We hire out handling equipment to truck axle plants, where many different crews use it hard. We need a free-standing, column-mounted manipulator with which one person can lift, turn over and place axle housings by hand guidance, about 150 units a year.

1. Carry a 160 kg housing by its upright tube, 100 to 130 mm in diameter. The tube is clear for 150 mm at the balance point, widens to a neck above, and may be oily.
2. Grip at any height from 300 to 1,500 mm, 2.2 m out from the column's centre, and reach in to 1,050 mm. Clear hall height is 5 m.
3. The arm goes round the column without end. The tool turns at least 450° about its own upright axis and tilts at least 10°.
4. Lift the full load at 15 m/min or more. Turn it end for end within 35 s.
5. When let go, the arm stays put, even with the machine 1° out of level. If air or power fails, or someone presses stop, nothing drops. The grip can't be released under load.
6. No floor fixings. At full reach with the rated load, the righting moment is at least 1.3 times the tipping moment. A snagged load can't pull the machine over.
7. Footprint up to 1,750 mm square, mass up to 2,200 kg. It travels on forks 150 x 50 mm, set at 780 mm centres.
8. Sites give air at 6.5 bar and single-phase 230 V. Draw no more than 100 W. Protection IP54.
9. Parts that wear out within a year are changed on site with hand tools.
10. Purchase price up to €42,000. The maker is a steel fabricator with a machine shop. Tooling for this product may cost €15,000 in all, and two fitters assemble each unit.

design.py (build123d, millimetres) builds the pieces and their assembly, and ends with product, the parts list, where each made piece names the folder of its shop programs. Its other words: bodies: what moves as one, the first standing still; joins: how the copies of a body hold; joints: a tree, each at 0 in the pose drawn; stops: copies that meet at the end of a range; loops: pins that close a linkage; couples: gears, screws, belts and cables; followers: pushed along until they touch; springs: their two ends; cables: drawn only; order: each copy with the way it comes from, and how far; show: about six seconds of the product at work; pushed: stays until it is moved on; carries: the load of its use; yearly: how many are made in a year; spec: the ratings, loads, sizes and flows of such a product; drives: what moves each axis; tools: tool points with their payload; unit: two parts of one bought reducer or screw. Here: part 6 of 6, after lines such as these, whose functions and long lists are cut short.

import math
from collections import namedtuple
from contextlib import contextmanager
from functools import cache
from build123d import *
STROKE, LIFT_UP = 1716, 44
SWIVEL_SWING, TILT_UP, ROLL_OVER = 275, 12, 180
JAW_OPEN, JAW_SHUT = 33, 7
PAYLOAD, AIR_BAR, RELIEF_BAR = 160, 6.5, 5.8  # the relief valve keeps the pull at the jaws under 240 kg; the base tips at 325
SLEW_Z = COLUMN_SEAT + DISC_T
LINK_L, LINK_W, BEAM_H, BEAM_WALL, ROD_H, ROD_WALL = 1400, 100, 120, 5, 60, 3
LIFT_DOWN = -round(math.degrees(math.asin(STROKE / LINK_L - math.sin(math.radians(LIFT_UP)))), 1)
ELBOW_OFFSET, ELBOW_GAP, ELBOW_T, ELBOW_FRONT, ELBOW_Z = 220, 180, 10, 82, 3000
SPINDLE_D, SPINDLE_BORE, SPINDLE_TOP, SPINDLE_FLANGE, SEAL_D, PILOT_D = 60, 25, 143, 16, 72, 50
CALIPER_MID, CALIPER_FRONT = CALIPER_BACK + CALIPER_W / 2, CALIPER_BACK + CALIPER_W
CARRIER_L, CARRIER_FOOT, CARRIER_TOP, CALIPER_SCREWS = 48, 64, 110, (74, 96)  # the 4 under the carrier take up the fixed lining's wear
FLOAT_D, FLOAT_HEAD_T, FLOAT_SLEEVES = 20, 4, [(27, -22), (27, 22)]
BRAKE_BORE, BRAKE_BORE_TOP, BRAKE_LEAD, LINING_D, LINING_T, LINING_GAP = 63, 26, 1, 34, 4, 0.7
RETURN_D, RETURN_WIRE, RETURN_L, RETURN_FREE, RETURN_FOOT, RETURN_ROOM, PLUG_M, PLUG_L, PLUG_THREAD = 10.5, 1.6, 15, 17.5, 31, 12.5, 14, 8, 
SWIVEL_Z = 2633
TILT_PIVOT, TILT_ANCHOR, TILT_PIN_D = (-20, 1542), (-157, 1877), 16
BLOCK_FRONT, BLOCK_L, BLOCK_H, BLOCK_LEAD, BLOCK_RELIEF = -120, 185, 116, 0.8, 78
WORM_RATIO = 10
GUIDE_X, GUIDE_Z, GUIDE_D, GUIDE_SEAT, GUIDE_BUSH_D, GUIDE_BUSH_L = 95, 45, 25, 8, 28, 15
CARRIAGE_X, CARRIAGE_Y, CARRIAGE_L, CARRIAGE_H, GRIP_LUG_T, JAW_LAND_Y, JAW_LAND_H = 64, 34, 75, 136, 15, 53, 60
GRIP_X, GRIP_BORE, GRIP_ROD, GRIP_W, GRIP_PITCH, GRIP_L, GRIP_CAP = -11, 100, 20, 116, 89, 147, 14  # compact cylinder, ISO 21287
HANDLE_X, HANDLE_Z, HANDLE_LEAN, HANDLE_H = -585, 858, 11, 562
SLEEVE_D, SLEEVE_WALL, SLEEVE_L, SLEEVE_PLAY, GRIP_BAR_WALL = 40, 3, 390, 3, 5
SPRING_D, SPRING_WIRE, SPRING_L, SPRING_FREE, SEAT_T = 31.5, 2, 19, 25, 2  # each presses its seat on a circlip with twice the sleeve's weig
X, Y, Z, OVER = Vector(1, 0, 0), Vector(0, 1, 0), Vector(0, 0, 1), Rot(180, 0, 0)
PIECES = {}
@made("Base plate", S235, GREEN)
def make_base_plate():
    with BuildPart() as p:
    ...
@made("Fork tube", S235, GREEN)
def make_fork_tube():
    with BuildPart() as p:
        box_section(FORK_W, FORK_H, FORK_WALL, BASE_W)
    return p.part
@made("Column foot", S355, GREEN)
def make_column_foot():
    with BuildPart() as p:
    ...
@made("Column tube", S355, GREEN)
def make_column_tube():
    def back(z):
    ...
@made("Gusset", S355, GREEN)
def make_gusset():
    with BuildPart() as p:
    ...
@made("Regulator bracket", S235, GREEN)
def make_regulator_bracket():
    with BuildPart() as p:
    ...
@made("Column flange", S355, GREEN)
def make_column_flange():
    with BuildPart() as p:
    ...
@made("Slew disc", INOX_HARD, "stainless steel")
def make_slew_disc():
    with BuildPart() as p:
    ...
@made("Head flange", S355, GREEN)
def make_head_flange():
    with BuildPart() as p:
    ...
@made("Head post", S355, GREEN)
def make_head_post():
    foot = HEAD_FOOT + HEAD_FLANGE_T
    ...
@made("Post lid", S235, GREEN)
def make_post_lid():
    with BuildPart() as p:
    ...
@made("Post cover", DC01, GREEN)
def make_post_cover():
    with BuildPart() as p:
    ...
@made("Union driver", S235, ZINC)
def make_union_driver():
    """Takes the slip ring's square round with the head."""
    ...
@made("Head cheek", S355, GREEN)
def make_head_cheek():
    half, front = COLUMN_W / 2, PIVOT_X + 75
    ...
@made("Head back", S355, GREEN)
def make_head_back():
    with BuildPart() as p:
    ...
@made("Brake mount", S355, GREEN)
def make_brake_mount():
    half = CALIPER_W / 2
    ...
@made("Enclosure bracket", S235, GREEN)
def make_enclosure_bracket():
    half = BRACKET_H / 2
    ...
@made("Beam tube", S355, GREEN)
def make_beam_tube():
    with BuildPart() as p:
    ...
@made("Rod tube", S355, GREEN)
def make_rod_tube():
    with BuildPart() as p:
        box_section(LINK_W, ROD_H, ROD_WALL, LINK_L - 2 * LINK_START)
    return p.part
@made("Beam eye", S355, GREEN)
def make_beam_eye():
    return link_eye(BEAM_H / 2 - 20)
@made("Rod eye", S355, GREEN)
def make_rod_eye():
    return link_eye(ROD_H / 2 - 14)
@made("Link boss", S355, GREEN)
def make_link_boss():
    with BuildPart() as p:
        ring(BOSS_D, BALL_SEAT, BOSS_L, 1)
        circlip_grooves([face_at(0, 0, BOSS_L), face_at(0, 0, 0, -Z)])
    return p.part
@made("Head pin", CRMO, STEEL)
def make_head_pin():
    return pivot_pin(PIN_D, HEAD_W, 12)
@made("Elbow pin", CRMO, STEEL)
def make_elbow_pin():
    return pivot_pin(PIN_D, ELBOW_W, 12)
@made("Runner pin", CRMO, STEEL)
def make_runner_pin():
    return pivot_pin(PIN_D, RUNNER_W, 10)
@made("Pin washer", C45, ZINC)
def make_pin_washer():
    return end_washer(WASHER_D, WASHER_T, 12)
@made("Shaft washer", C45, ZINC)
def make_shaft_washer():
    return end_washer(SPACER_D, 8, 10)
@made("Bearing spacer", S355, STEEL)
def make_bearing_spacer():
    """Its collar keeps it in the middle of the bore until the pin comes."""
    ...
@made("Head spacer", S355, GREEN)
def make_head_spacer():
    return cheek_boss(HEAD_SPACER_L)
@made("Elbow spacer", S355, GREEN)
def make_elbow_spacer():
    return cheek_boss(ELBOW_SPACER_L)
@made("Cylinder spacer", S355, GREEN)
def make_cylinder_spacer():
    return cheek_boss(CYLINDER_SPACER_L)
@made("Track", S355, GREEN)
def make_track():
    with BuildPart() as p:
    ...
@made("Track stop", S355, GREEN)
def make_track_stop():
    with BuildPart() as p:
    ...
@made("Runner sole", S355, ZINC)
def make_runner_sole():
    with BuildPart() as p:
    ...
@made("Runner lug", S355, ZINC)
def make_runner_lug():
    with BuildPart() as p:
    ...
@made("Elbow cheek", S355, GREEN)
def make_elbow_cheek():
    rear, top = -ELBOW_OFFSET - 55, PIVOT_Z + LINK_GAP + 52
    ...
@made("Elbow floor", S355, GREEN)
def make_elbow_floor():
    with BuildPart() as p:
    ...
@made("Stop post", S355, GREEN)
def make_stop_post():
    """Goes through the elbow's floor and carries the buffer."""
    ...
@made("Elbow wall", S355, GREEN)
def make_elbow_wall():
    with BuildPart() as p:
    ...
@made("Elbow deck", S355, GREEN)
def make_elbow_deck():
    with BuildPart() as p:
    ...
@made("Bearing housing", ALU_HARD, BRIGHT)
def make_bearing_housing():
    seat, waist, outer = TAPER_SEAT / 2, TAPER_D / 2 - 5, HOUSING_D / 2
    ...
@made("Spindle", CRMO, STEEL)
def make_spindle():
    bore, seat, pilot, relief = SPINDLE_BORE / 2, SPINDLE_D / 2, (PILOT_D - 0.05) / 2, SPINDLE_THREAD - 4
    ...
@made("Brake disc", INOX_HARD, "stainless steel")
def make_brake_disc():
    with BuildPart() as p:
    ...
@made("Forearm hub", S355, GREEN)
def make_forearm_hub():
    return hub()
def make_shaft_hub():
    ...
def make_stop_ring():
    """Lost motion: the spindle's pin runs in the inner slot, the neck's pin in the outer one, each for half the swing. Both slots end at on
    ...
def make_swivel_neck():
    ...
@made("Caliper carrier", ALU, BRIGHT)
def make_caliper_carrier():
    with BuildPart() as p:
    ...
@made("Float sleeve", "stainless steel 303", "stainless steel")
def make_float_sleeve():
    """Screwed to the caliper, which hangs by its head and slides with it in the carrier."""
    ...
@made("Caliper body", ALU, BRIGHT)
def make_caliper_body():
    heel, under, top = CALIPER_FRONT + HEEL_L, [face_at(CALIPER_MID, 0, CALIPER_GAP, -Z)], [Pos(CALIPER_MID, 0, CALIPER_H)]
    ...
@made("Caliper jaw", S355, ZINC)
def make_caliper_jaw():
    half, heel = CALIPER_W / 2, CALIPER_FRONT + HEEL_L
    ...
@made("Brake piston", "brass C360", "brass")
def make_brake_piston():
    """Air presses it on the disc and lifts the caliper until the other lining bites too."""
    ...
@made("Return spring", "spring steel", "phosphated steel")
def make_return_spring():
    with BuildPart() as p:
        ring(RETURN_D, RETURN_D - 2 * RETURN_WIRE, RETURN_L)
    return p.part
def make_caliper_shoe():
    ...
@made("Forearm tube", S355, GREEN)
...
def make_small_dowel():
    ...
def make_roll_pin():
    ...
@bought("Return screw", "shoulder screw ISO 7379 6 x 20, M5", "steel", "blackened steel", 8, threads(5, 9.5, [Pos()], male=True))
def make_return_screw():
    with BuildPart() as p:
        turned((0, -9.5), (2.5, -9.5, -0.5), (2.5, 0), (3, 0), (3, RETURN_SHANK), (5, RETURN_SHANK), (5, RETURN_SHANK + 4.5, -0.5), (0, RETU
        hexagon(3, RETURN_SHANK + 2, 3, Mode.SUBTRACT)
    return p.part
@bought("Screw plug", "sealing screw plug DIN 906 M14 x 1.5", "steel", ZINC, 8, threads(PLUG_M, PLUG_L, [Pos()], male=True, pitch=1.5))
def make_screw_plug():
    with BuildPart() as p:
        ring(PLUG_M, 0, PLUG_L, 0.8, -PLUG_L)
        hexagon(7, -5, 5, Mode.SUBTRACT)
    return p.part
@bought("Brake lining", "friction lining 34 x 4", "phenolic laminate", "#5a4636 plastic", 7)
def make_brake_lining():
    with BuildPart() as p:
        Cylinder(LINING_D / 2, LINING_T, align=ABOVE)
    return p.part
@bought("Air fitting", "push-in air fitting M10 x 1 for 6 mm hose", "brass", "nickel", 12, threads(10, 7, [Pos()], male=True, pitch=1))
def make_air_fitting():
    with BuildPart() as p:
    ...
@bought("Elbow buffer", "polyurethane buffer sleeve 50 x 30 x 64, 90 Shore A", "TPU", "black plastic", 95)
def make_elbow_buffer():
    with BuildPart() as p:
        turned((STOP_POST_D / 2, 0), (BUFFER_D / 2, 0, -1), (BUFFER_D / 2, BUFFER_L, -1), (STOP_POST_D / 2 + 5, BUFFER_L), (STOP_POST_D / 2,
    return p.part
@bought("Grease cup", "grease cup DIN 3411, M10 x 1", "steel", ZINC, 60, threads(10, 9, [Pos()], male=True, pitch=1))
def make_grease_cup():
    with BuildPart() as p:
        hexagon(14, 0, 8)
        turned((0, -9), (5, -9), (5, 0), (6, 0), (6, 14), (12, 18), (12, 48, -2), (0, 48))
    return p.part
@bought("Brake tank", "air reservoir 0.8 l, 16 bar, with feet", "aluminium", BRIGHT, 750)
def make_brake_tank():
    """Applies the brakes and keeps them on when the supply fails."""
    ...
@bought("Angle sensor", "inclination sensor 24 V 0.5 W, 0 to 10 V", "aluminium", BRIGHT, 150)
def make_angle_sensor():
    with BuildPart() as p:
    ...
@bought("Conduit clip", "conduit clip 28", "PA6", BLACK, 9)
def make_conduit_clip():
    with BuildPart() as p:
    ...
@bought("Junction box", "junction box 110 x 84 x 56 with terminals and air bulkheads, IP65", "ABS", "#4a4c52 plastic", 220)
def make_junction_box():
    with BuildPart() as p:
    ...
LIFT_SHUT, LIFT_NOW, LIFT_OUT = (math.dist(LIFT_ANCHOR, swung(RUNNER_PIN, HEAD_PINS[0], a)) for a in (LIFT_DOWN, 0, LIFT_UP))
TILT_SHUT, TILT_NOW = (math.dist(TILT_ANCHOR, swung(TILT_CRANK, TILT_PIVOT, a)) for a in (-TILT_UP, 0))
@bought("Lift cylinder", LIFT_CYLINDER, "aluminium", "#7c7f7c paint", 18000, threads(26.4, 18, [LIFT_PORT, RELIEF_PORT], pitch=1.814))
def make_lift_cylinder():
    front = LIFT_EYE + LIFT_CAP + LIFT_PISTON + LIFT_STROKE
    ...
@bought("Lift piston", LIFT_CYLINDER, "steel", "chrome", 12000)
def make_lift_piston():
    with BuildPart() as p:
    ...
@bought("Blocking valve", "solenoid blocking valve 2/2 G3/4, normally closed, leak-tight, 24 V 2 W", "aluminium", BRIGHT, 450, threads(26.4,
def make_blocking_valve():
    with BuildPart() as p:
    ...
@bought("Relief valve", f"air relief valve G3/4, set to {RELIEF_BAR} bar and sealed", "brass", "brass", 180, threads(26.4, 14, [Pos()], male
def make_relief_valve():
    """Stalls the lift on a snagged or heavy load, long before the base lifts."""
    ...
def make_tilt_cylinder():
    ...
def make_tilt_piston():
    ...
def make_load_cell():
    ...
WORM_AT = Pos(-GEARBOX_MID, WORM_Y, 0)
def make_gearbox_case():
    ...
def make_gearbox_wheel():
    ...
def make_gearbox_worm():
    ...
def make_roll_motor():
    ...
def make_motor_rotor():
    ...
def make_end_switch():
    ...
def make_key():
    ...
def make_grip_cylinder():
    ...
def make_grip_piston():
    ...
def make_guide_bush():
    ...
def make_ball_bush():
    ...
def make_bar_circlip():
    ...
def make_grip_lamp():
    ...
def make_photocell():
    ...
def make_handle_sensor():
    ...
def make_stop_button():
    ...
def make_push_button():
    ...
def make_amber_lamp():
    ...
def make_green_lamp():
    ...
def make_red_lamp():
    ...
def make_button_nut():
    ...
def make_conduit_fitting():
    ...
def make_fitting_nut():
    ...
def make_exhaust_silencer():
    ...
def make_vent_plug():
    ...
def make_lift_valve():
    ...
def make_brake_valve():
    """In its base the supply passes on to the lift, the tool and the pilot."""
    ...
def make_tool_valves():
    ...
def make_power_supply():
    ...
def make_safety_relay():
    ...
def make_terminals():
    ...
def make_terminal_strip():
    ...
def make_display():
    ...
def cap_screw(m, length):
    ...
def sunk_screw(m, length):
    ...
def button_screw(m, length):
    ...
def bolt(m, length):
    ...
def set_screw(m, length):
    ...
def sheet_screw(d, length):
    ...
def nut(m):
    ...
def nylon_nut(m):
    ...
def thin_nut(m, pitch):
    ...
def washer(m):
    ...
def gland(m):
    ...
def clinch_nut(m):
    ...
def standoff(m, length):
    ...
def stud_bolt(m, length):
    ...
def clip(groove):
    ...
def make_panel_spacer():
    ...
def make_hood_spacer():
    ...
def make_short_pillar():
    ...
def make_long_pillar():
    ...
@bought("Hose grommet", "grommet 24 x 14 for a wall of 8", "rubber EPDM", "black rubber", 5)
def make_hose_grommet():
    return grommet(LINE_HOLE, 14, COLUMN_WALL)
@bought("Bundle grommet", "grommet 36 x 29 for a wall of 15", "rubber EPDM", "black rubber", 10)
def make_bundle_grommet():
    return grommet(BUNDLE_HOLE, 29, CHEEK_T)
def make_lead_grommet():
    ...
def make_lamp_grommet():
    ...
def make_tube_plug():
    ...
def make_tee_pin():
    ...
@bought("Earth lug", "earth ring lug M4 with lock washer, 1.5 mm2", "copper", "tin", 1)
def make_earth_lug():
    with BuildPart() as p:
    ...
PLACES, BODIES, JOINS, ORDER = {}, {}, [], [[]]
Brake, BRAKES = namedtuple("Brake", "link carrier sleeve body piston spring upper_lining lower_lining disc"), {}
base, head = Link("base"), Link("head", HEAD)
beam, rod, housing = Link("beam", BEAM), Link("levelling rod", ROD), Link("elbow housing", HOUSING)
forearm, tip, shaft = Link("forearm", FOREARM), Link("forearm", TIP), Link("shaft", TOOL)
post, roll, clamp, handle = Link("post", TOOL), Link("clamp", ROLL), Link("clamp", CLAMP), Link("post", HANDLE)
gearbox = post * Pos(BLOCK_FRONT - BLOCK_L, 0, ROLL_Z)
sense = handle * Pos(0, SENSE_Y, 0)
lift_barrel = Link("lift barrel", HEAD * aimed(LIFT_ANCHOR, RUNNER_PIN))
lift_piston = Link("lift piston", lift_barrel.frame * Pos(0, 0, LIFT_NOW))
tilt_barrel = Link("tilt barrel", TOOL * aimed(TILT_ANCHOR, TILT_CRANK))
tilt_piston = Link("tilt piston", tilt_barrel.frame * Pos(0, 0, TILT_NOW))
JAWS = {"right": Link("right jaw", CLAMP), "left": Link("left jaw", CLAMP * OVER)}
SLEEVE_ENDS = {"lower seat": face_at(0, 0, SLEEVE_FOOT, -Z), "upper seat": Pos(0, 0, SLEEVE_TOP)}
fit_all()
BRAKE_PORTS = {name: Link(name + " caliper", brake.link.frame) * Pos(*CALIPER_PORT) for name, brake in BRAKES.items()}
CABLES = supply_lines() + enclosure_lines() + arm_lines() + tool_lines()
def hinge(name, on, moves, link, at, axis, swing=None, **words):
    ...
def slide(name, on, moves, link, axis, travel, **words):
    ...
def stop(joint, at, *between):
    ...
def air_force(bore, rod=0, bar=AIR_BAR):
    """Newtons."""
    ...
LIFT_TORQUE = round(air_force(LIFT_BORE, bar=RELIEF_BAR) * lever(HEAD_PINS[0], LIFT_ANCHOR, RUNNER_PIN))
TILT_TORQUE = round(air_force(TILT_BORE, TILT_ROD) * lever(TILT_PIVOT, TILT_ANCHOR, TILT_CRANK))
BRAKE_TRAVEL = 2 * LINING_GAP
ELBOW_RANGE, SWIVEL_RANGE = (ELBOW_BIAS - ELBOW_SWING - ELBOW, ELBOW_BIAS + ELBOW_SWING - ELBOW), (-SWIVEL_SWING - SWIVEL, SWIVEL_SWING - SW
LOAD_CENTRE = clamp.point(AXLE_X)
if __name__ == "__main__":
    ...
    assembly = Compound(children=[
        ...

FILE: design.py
        *[place * make_stop_ring() for place in PLACES["Stop ring"]],  # Stop ring
        *[place * make_swivel_neck() for place in PLACES["Swivel neck"]],  # Swivel neck
        *[place * make_shaft_tube() for place in PLACES["Shaft tube"]],  # Shaft tube
        *[place * make_shaft_hub() for place in PLACES["Shaft hub"]],  # Shaft hub
        *[place * make_tool_flange() for place in PLACES["Tool flange"]],  # Tool flange
        *[place * make_dowel() for place in PLACES["Dowel"]],  # Dowel
        *[place * cap_screw(10, 40) for place in PLACES["Cap screw M10x40"]],  # Cap screw M10x40
        *[place * make_caliper_shoe() for place in PLACES["Caliper shoe"]],  # Caliper shoe
        *[place * cap_screw(10, 75) for place in PLACES["Cap screw M10x75"]],  # Cap screw M10x75
        *[place * make_load_cell() for place in PLACES["Load cell"]],  # Load cell
        *[place * make_cell_cheek() for place in PLACES["Cell cheek"]],  # Cell cheek
        *[place * make_cell_rib() for place in PLACES["Cell rib"]],  # Cell rib
        *[place * make_diamond_pin() for place in PLACES["Diamond pin"]],  # Diamond pin
        *[place * cap_screw(10, 25) for place in PLACES["Cap screw M10x25"]],  # Cap screw M10x25
        *[place * bolt(12, 40) for place in PLACES["Bolt M12x40"]],  # Bolt M12x40
        *[place * nylon_nut(12) for place in PLACES["Nylon nut M12"]],  # Nylon nut M12
        *[place * make_neck_tube() for place in PLACES["Neck tube"]],  # Neck tube
        *[place * make_neck_foot() for place in PLACES["Neck foot"]],  # Neck foot
        *[place * make_neck_pad() for place in PLACES["Neck pad"]],  # Neck pad
        *[place * make_guard_front() for place in PLACES["Guard front"]],  # Guard front
        *[place * make_guard_side() for place in PLACES["Guard side"]],  # Guard side
        *[place * make_shelf() for place in PLACES["Shelf"]],  # Shelf
        *[place * make_rocker_web() for place in PLACES["Rocker web"]],  # Rocker web
        *[place * make_rocker_right() for place in PLACES["Rocker right"]],  # Rocker right
        *[place * make_rocker_left() for place in PLACES["Rocker left"]],  # Rocker left
        *[place * make_tilt_bush() for place in PLACES["Tilt bush"]],  # Tilt bush
        *[place * make_post_tube() for place in PLACES["Post tube"]],  # Post tube
        *[place * make_post_flange() for place in PLACES["Post flange"]],  # Post flange
        *[place * make_box_stub() for place in PLACES["Box stub"]],  # Box stub
        *[place * washer(8) for place in PLACES["Washer M8"]],  # Washer M8
        *[place * cap_screw(8, 100) for place in PLACES["Cap screw M8x100"]],  # Cap screw M8x100
        *[place * nut(8) for place in PLACES["Nut M8"]],  # Nut M8
        *[place * make_tilt_cylinder() for place in PLACES["Tilt cylinder"]],  # Tilt cylinder

        *[place * make_tilt_piston() for place in PLACES["Tilt piston"]],  # Tilt piston
        *[place * make_crank_pin() for place in PLACES["Crank pin"]],  # Crank pin
        *[place * make_tilt_spacer() for place in PLACES["Tilt spacer"]],  # Tilt spacer
        *[place * make_tilt_pin() for place in PLACES["Tilt pin"]],  # Tilt pin
        *[place * make_tilt_washer() for place in PLACES["Tilt washer"]],  # Tilt washer
        *[place * sunk_screw(8, 20) for place in PLACES["Sunk screw M8x20"]],  # Sunk screw M8x20
        *[place * make_guard_cover() for place in PLACES["Guard cover"]],  # Guard cover
        *[place * make_display_box() for place in PLACES["Display box"]],  # Display box
        *[place * standoff(3, 12) for place in PLACES["Standoff M3x12"]],  # Standoff M3x12
        *[place * gland(16) for place in PLACES["Gland M16"]],  # Gland M16
        *[place * thin_nut(16, 1.5) for place in PLACES["Thin nut M16x1.5"]],  # Thin nut M16x1.5
        *[place * make_long_pillar() for place in PLACES["Long pillar"]],  # Long pillar
        *[place * make_tool_board() for place in PLACES["Tool board"]],  # Tool board
        *[place * cap_screw(3, 8) for place in PLACES["Cap screw M3x8"]],  # Cap screw M3x8
        *[place * make_side_guard() for place in PLACES["Side guard"]],  # Side guard
        *[place * sheet_screw(4.2, 9.5) for place in PLACES["Sheet screw 4.2x9.5"]],  # Sheet screw 4.2x9.5
        *[place * button_screw(4, 8) for place in PLACES["Button screw M4x8"]],  # Button screw M4x8
        *[place * make_lead_grommet() for place in PLACES["Lead grommet"]],  # Lead grommet
        *[place * make_display_lid() for place in PLACES["Display lid"]],  # Display lid
        *[place * make_display_gasket() for place in PLACES["Display gasket"]],  # Display gasket
        *[place * make_display_pane() for place in PLACES["Display pane"]],  # Display pane
        *[place * make_display() for place in PLACES["Display"]],  # Display
        *[place * make_push_button() for place in PLACES["Push button"]],  # Push button
        *[place * make_button_nut() for place in PLACES["Button nut"]],  # Button nut
        *[place * make_valve_box() for place in PLACES["Valve box"]],  # Valve box
        *[place * clinch_nut(4) for place in PLACES["Clinch nut M4"]],  # Clinch nut M4
        *[place * make_conduit_fitting() for place in PLACES["Conduit fitting"]],  # Conduit fitting
        *[place * make_fitting_nut() for place in PLACES["Fitting nut"]],  # Fitting nut
        *[place * make_exhaust_silencer() for place in PLACES["Exhaust silencer"]],  # Exhaust silencer
        *[place * make_terminal_strip() for place in PLACES["Terminal strip"]],  # Terminal strip
        *[place * make_tool_valves() for place in PLACES["Tool valves"]],  # Tool valves
        *[place * cap_screw(4, 30) for place in PLACES["Cap screw M4x30"]],  # Cap screw M4x30
        *[place * make_valve_box_lid() for place in PLACES["Valve box lid"]],  # Valve box lid
        *[place * make_valve_gasket() for place in PLACES["Valve gasket"]],  # Valve gasket
        *[place * make_handle_frame() for place in PLACES["Handle frame"]],  # Handle frame
        *[place * make_sensor_bar() for place in PLACES["Sensor bar"]],  # Sensor bar
        *[place * make_bar_pad() for place in PLACES["Bar pad"]],  # Bar pad
        *[place * make_button_box() for place in PLACES["Button box"]],  # Button box
        *[place * make_short_pillar() for place in PLACES["Short pillar"]],  # Short pillar
        *[place * make_button_plate() for place in PLACES["Button plate"]],  # Button plate
        *[place * make_button_lid() for place in PLACES["Button lid"]],  # Button lid
        *[place * make_button_gasket() for place in PLACES["Button gasket"]],  # Button gasket
        *[place * make_tube_tee() for place in PLACES["Tube tee"]],  # Tube tee
        *[place * make_tee_pin() for place in PLACES["Tee pin"]],  # Tee pin
        *[place * set_screw(8, 10) for place in PLACES["Set screw M8x10"]],  # Set screw M8x10
        *[place * make_handle_spine() for place in PLACES["Handle spine"]],  # Handle spine
        *[place * make_handle_arm() for place in PLACES["Handle arm"]],  # Handle arm
        *[place * make_arm_foot() for place in PLACES["Arm foot"]],  # Arm foot
        *[place * make_handle_strap() for place in PLACES["Handle strap"]],  # Handle strap
        *[place * make_spine_pad() for place in PLACES["Spine pad"]],  # Spine pad
        *[place * make_stop_button() for place in PLACES["Stop button"]],  # Stop button
        *[place * make_red_lamp() for place in PLACES["Red lamp"]],  # Red lamp
        *[place * make_green_lamp() for place in PLACES["Green lamp"]],  # Green lamp
        *[place * make_amber_lamp() for place in PLACES["Amber lamp"]],  # Amber lamp
        *[place * make_grip_bar() for place in PLACES["Grip bar"]],  # Grip bar
        *[place * make_grip_sleeve() for place in PLACES["Grip sleeve"]],  # Grip sleeve
        *[place * make_ball_bush() for place in PLACES["Ball bush"]],  # Ball bush
        *[place * make_sense_cone() for place in PLACES["Sense cone"]],  # Sense cone
        *[place * make_bar_circlip() for place in PLACES["Bar circlip"]],  # Bar circlip
        *[place * make_spring_seat() for place in PLACES["Spring seat"]],  # Spring seat
        *[place * make_centring_spring() for place in PLACES["Centring spring"]],  # Centring spring
        *[place * make_sense_head() for place in PLACES["Sense head"]],  # Sense head
        *[place * set_screw(8, 16) for place in PLACES["Set screw M8x16"]],  # Set screw M8x16
        *[place * make_handle_sensor() for place in PLACES["Handle sensor"]],  # Handle sensor
        *[place * thin_nut(8, 1) for place in PLACES["Thin nut M8x1"]],  # Thin nut M8x1
        *[place * make_grip_collar() for place in PLACES["Grip collar"]],  # Grip collar
        *[place * set_screw(5, 10) for place in PLACES["Set screw M5x10"]],  # Set screw M5x10
        *[place * make_photocell() for place in PLACES["Photocell"]],  # Photocell
        *[place * thin_nut(12, 1) for place in PLACES["Thin nut M12x1"]],  # Thin nut M12x1
        *[place * make_tube_plug() for place in PLACES["Tube plug"]],  # Tube plug
        *[place * make_strap_plate() for place in PLACES["Strap plate"]],  # Strap plate
        *[place * make_roll_block() for place in PLACES["Roll block"]],  # Roll block
        *[place * make_stop_plate() for place in PLACES["Stop plate"]],  # Stop plate
        *[place * sunk_screw(8, 30) for place in PLACES["Sunk screw M8x30"]],  # Sunk screw M8x30
        *[place * make_end_switch() for place in PLACES["End switch"]],  # End switch
        *[place * make_roll_shaft() for place in PLACES["Roll shaft"]],  # Roll shaft
        *[place * make_roll_collar() for place in PLACES["Roll collar"]],  # Roll collar
        *[place * make_key() for place in PLACES["Key"]],  # Key
        *[place * make_gearbox_case() for place in PLACES["Gearbox case"]],  # Gearbox case
        *[place * make_gearbox_wheel() for place in PLACES["Gearbox wheel"]],  # Gearbox wheel
        *[place * make_gearbox_worm() for place in PLACES["Gearbox worm"]],  # Gearbox worm
        *[place * cap_screw(8, 120) for place in PLACES["Cap screw M8x120"]],  # Cap screw M8x120
        *[place * sunk_screw(10, 20) for place in PLACES["Sunk screw M10x20"]],  # Sunk screw M10x20
        *[place * make_motor_rotor() for place in PLACES["Motor rotor"]],  # Motor rotor
        *[place * make_roll_motor() for place in PLACES["Roll motor"]],  # Roll motor
        *[place * cap_screw(8, 30) for place in PLACES["Cap screw M8x30"]],  # Cap screw M8x30
        *[place * make_clamp_plate() for place in PLACES["Clamp plate"]],  # Clamp plate
        *[place * make_clamp_back() for place in PLACES["Clamp back"]],  # Clamp back
        *[place * make_clamp_side_left() for place in PLACES["Clamp side left"]],  # Clamp side left
        *[place * sunk_screw(6, 25) for place in PLACES["Sunk screw M6x25"]],  # Sunk screw M6x25
        *[place * make_clamp_side_right() for place in PLACES["Clamp side right"]],  # Clamp side right
        *[place * make_carriage() for place in PLACES["Carriage"]],  # Carriage
        *[place * make_guide_tube() for place in PLACES["Guide tube"]],  # Guide tube
        *[place * make_guide_bush() for place in PLACES["Guide bush"]],  # Guide bush
        *[place * make_rack() for place in PLACES["Rack"]],  # Rack
        *[place * make_carriage_lug() for place in PLACES["Carriage lug"]],  # Carriage lug
        *[place * sunk_screw(10, 35) for place in PLACES["Sunk screw M10x35"]],  # Sunk screw M10x35
        *[place * make_bridge() for place in PLACES["Bridge"]],  # Bridge
        *[place * make_pinion() for place in PLACES["Pinion"]],  # Pinion
        *[place * clip(12) for place in PLACES["Clip 12"]],  # Clip 12
        *[place * make_guide_rod() for place in PLACES["Guide rod"]],  # Guide rod
        *[place * make_grip_cylinder() for place in PLACES["Grip cylinder"]],  # Grip cylinder
        *[place * make_grip_piston() for place in PLACES["Grip piston"]],  # Grip piston
        *[place * sunk_screw(10, 30) for place in PLACES["Sunk screw M10x30"]],  # Sunk screw M10x30
        *[place * make_end_plate_left() for place in PLACES["End plate left"]],  # End plate left
        *[place * make_small_dowel() for place in PLACES["Small dowel"]],  # Small dowel
        *[place * make_end_plate_right() for place in PLACES["End plate right"]],  # End plate right
        *[place * button_screw(6, 25) for place in PLACES["Button screw M6x25"]],  # Button screw M6x25
        *[place * make_horn() for place in PLACES["Horn"]],  # Horn
        *[place * sunk_screw(8, 25) for place in PLACES["Sunk screw M8x25"]],  # Sunk screw M8x25
        *[place * make_lamp_grommet() for place in PLACES["Lamp grommet"]],  # Lamp grommet
        *[place * make_turn_plate() for place in PLACES["Turn plate"]],  # Turn plate
        *[place * make_roll_pin() for place in PLACES["Roll pin"]],  # Roll pin
        *[place * make_clamp_front() for place in PLACES["Clamp front"]],  # Clamp front
        *[place * make_hood_spacer() for place in PLACES["Hood spacer"]],  # Hood spacer
        *[place * make_lamp_hood() for place in PLACES["Lamp hood"]],  # Lamp hood
        *[place * cap_screw(4, 40) for place in PLACES["Cap screw M4x40"]],  # Cap screw M4x40
        *[place * make_grip_lamp() for place in PLACES["Grip lamp"]],  # Grip lamp
        *[place * make_shutter() for place in PLACES["Shutter"]],  # Shutter
        *[place * make_jaw_foot() for place in PLACES["Jaw foot"]],  # Jaw foot
        *[place * make_jaw_finger() for place in PLACES["Jaw finger"]],  # Jaw finger
        *[place * make_jaw_rib() for place in PLACES["Jaw rib"]],  # Jaw rib
        *[place * make_jaw_pad() for place in PLACES["Jaw pad"]],  # Jaw pad
        *[place * make_pad_facing() for place in PLACES["Pad facing"]],  # Pad facing
        *[place * cap_screw(6, 30) for place in PLACES["Cap screw M6x30"]],  # Cap screw M6x30
        *[place * make_enclosure() for place in PLACES["Enclosure"]],  # Enclosure
        *[place * make_lift_valve() for place in PLACES["Lift valve"]],  # Lift valve
        *[place * cap_screw(5, 10) for place in PLACES["Cap screw M5x10"]],  # Cap screw M5x10
        *[place * make_brake_valve() for place in PLACES["Brake valve"]],  # Brake valve
        *[place * make_panel_spacer() for place in PLACES["Panel spacer"]],  # Panel spacer
        *[place * make_mounting_panel() for place in PLACES["Mounting panel"]],  # Mounting panel
        *[place * make_control_board() for place in PLACES["Control board"]],  # Control board
        *[place * make_power_supply() for place in PLACES["Power supply"]],  # Power supply
        *[place * make_safety_relay() for place in PLACES["Safety relay"]],  # Safety relay
        *[place * make_terminals() for place in PLACES["Terminals"]],  # Terminals
        *[place * stud_bolt(4, 12) for place in PLACES["Stud bolt M4x12"]],  # Stud bolt M4x12
        *[place * nut(4) for place in PLACES["Nut M4"]],  # Nut M4
        *[place * make_vent_plug() for place in PLACES["Vent plug"]],  # Vent plug
        *[place * thin_nut(12, 1.5) for place in PLACES["Thin nut M12x1.5"]],  # Thin nut M12x1.5
        *[place * cap_screw(6, 25) for place in PLACES["Cap screw M6x25"]],  # Cap screw M6x25
        *[place * make_enclosure_door() for place in PLACES["Enclosure door"]],  # Enclosure door
        *[place * make_door_gasket() for place in PLACES["Door gasket"]],  # Door gasket
    ])

product = {
    "name": "Air-balanced column manipulator 160 kg with axle clamp",
    "yearly": 150,
    "pieces": PIECES,
    "bodies": BODIES,
    "joins": JOINS,
    "joints": [
        hinge("slew", "base", "head", base, (0, 0, SLEW_Z), Z),
        hinge("lift", "head", "beam", beam, (0, 0, 0), -Y, (LIFT_DOWN, LIFT_UP)),  # the arm's whole stroke; the controller ends it sooner where this tool would meet the floor
        hinge("level", "beam", "elbow housing", beam, (LINK_L, 0, 0), -Y),
        hinge("levelling rod", "head", "levelling rod", rod, (0, 0, 0), -Y),
        hinge("lift barrel", "head", "lift barrel", lift_barrel, (0, 0, 0), -Y),
        slide("lift stroke", "lift barrel", "lift piston", lift_barrel, Z, (LIFT_SHUT - LIFT_NOW, LIFT_OUT - LIFT_NOW)),
        hinge("elbow", "elbow housing", "forearm", housing, (0, 0, ELBOW_Z), Z, ELBOW_RANGE),
        hinge("swivel", "forearm", "shaft", tip, (0, 0, SWIVEL_Z), Z, SWIVEL_RANGE),
        hinge("stop ring", "forearm", "stop ring", tip, (0, 0, SWIVEL_Z + SPINDLE_TOP), Z, (-SWIVEL_SWING / 2, SWIVEL_SWING / 2)),
        hinge("tilt", "shaft", "post", shaft, (TILT_PIVOT[0], 0, TILT_PIVOT[1]), Y, (0, TILT_UP)),
        hinge("tilt barrel", "shaft", "tilt barrel", tilt_barrel, (0, 0, 0), Y),
        slide("tilt stroke", "tilt barrel", "tilt piston", tilt_barrel, Z, (TILT_SHUT - TILT_NOW, 0)),
        hinge("roll", "post", "clamp", roll, (BLOCK_FRONT, 0, 0), X, (0, ROLL_OVER)),
        hinge("roll rotor", "post", "roll rotor", gearbox * WORM_AT, (0, 0, 0), Z),
        slide("grip", "clamp", "right jaw", clamp * Pos(GUIDE_X, -CARRIAGE_Y, 0), -Y, (-JAW_SHUT, JAW_OPEN)),
        hinge("pinion", "clamp", "pinion", clamp, (CARRIAGE_X, 0, 0), X),
        slide("left jaw", "clamp", "left jaw", clamp * Pos(GUIDE_X, CARRIAGE_Y, 0), Y, (-JAW_SHUT, JAW_OPEN)),
        slide("handle", "post", "grip sleeve", sense * Pos(0, 0, HANDLE_H / 2), Z, (-SLEEVE_PLAY, SLEEVE_PLAY), holds_by="hand"),
        *[slide(name, "post", name, sense * end, -Z, (-SLEEVE_PLAY, 0)) for name, end in SLEEVE_ENDS.items()],
        *[slide(name + " caliper", b.link.body, name + " caliper", b.link * Pos(FLOAT_SLEEVES[0][0], 0, CARRIER_FOOT), Z, (0, LINING_GAP)) for name, b in BRAKES.items()],
        *[slide(name, name + " caliper", name, b.link * Pos(CALIPER_MID, 0, 15), -Z, (0, BRAKE_TRAVEL)) for name, b in BRAKES.items()],
    ],
    "loops": [
        {"between": ["levelling rod", "elbow housing"], "at": rod.point(LINK_L), "axis": rod.way(Y)},
        {"between": ["lift piston", "beam"], "at": lift_piston.point(), "axis": beam.way(Y)},
        {"between": ["tilt piston", "post"], "at": tilt_piston.point(), "axis": post.way(Y)},
    ],
    "couples": [
        {"follows": "roll rotor", "drive": "roll", "ratio": WORM_RATIO, "between": ["Gearbox worm-1", "Gearbox wheel-1"], "unit": True},
        {"follows": "pinion", "drive": "grip", "ratio": math.degrees(1 / PINION_R), "between": ["Pinion-1", "Rack-1"]},
        {"follows": "left jaw", "drive": "pinion", "ratio": math.radians(PINION_R), "between": ["Rack-2", "Pinion-1"]},
    ],
    "followers": [
        {"joint": "stop ring", "between": ["Stop ring-1", "Stop pin-1"], "pushed": True},
        *[{"joint": name, "between": [f"Spring seat-{k}", "Grip sleeve-1"], "toward": 1} for k, name in enumerate(SLEEVE_ENDS, 1)],
        *[{"joint": name + " caliper", "between": [b.upper_lining, b.disc], "toward": -1} for name, b in BRAKES.items()],
    ],

    "stops": [
        *[stop("lift", end, "Lift piston-1", "Lift cylinder-1") for end in (LIFT_DOWN, LIFT_UP)],
        *[stop("elbow", end, "Root top-1", "Elbow buffer-1") for end in ELBOW_RANGE],
        *[stop("swivel", end, "Stop ring-1", "Stop pin-2") for end in SWIVEL_RANGE],
        *[stop("tilt", end, "Tilt piston-1", "Tilt cylinder-1") for end in (0, TILT_UP)],
        *[stop("roll", end, "Roll pin-1", "Stop plate-1") for end in (0, ROLL_OVER)],
        *[stop("grip", end, "Grip piston-1", "Grip cylinder-1") for end in (-JAW_SHUT, JAW_OPEN)],
        stop("handle", -SLEEVE_PLAY, "Grip sleeve-1", "Spring seat-1"),
        stop("handle", SLEEVE_PLAY, "Grip sleeve-1", "Spring seat-2"),
        stop("lower seat", -SLEEVE_PLAY, "Spring seat-1", "Grip collar-1"),
        stop("upper seat", -SLEEVE_PLAY, "Spring seat-2", "Sense head-1"),
        *[stop(name, 0, f"Spring seat-{k}", f"Bar circlip-{k}") for k, name in enumerate(SLEEVE_ENDS, 1)],
        *[stop(name, 0, b.piston, b.body) for name, b in BRAKES.items()],
        *[stop(name, BRAKE_TRAVEL, b.upper_lining, b.disc) for name, b in BRAKES.items()],
        *[stop(name + " caliper", LINING_GAP, b.lower_lining, b.disc) for name, b in BRAKES.items()],
        *[stop(name + " caliper", 0, b.sleeve, b.carrier) for name, b in BRAKES.items()],
    ],
    "springs": [
        *[{"copy": f"Centring spring-{k}", "from": [name, (sense * end).point(z=SEAT_T)], "to": ["post", (sense * end).point(z=SEAT_T + SPRING_L)]} for k, (name, end) in enumerate(SLEEVE_ENDS.items(), 1)],
        *[{"copy": b.spring, "from": [name + " caliper", b.link.point(CALIPER_MID, 0, RETURN_FOOT)], "to": [name, b.link.point(CALIPER_MID, 0, RETURN_FOOT + RETURN_L)]} for name, b in BRAKES.items()],
    ],
    # Slew, elbow and swivel are pushed by hand, and held by their air brakes when the hand lets go: 660 Nm at the slew, 185 Nm at the others, at a friction of 0.4.
    "drives": [
        {"joint": "lift", "by": ["Lift cylinder-1", "Lift piston-1"], "rated": LIFT_TORQUE, "peak": LIFT_TORQUE, "speed": 19},
        {"joint": "tilt", "by": ["Tilt cylinder-1", "Tilt piston-1"], "rated": TILT_TORQUE, "peak": TILT_TORQUE, "speed": 10},
        {"joint": "roll", "by": ["Roll motor-1", "Motor rotor-1"], "rated": 320, "peak": 350, "speed": 5.25, "brake": True},  # the worm passes three quarters; under 96 Nm it runs at 16
        {"joint": "grip", "by": ["Grip cylinder-1", "Grip piston-1"], "rated": round(air_force(GRIP_BORE, GRIP_ROD)), "peak": round(air_force(GRIP_BORE)), "speed": 50},
        *[{"joint": name, "by": [b.body, b.piston], "rated": round(air_force(BRAKE_BORE)), "peak": round(air_force(BRAKE_BORE)), "speed": 10} for name, b in BRAKES.items()],
    ],
    "tools": [{"on": "Clamp back-1", "at": LOAD_CENTRE, "payload_kg": PAYLOAD}],
    "carries": [{"on": [f"Jaw pad-{k}" for k in range(1, 5)], "newtons": round(9.81 * PAYLOAD)}],
    "cables": CABLES,
    "order": ORDER[0],
    "show": [
        {"move": {"grip": JAW_OPEN, "lift": -10, "handle": -2}, "seconds": 0.9},
        {"move": {"grip": 0, "handle": 0}, "seconds": 0.5},
        {"move": {"lift": 24, "handle": 2}, "seconds": 1.2},
        {"move": {"slew": 55, "elbow": -60, "swivel": 70, "roll": ROLL_OVER, "handle": 0}, "seconds": 2.2},
        {"move": {"lift": -12, "tilt": TILT_UP}, "seconds": 1.2},
        {"move": {"grip": JAW_OPEN, **dict.fromkeys(BRAKES, BRAKE_TRAVEL)}, "seconds": 0.5},
    ],
    "spec": {
        "grams": 1840000,
        "volts": 230, "watts": 100, "ip": 54,
    },
}
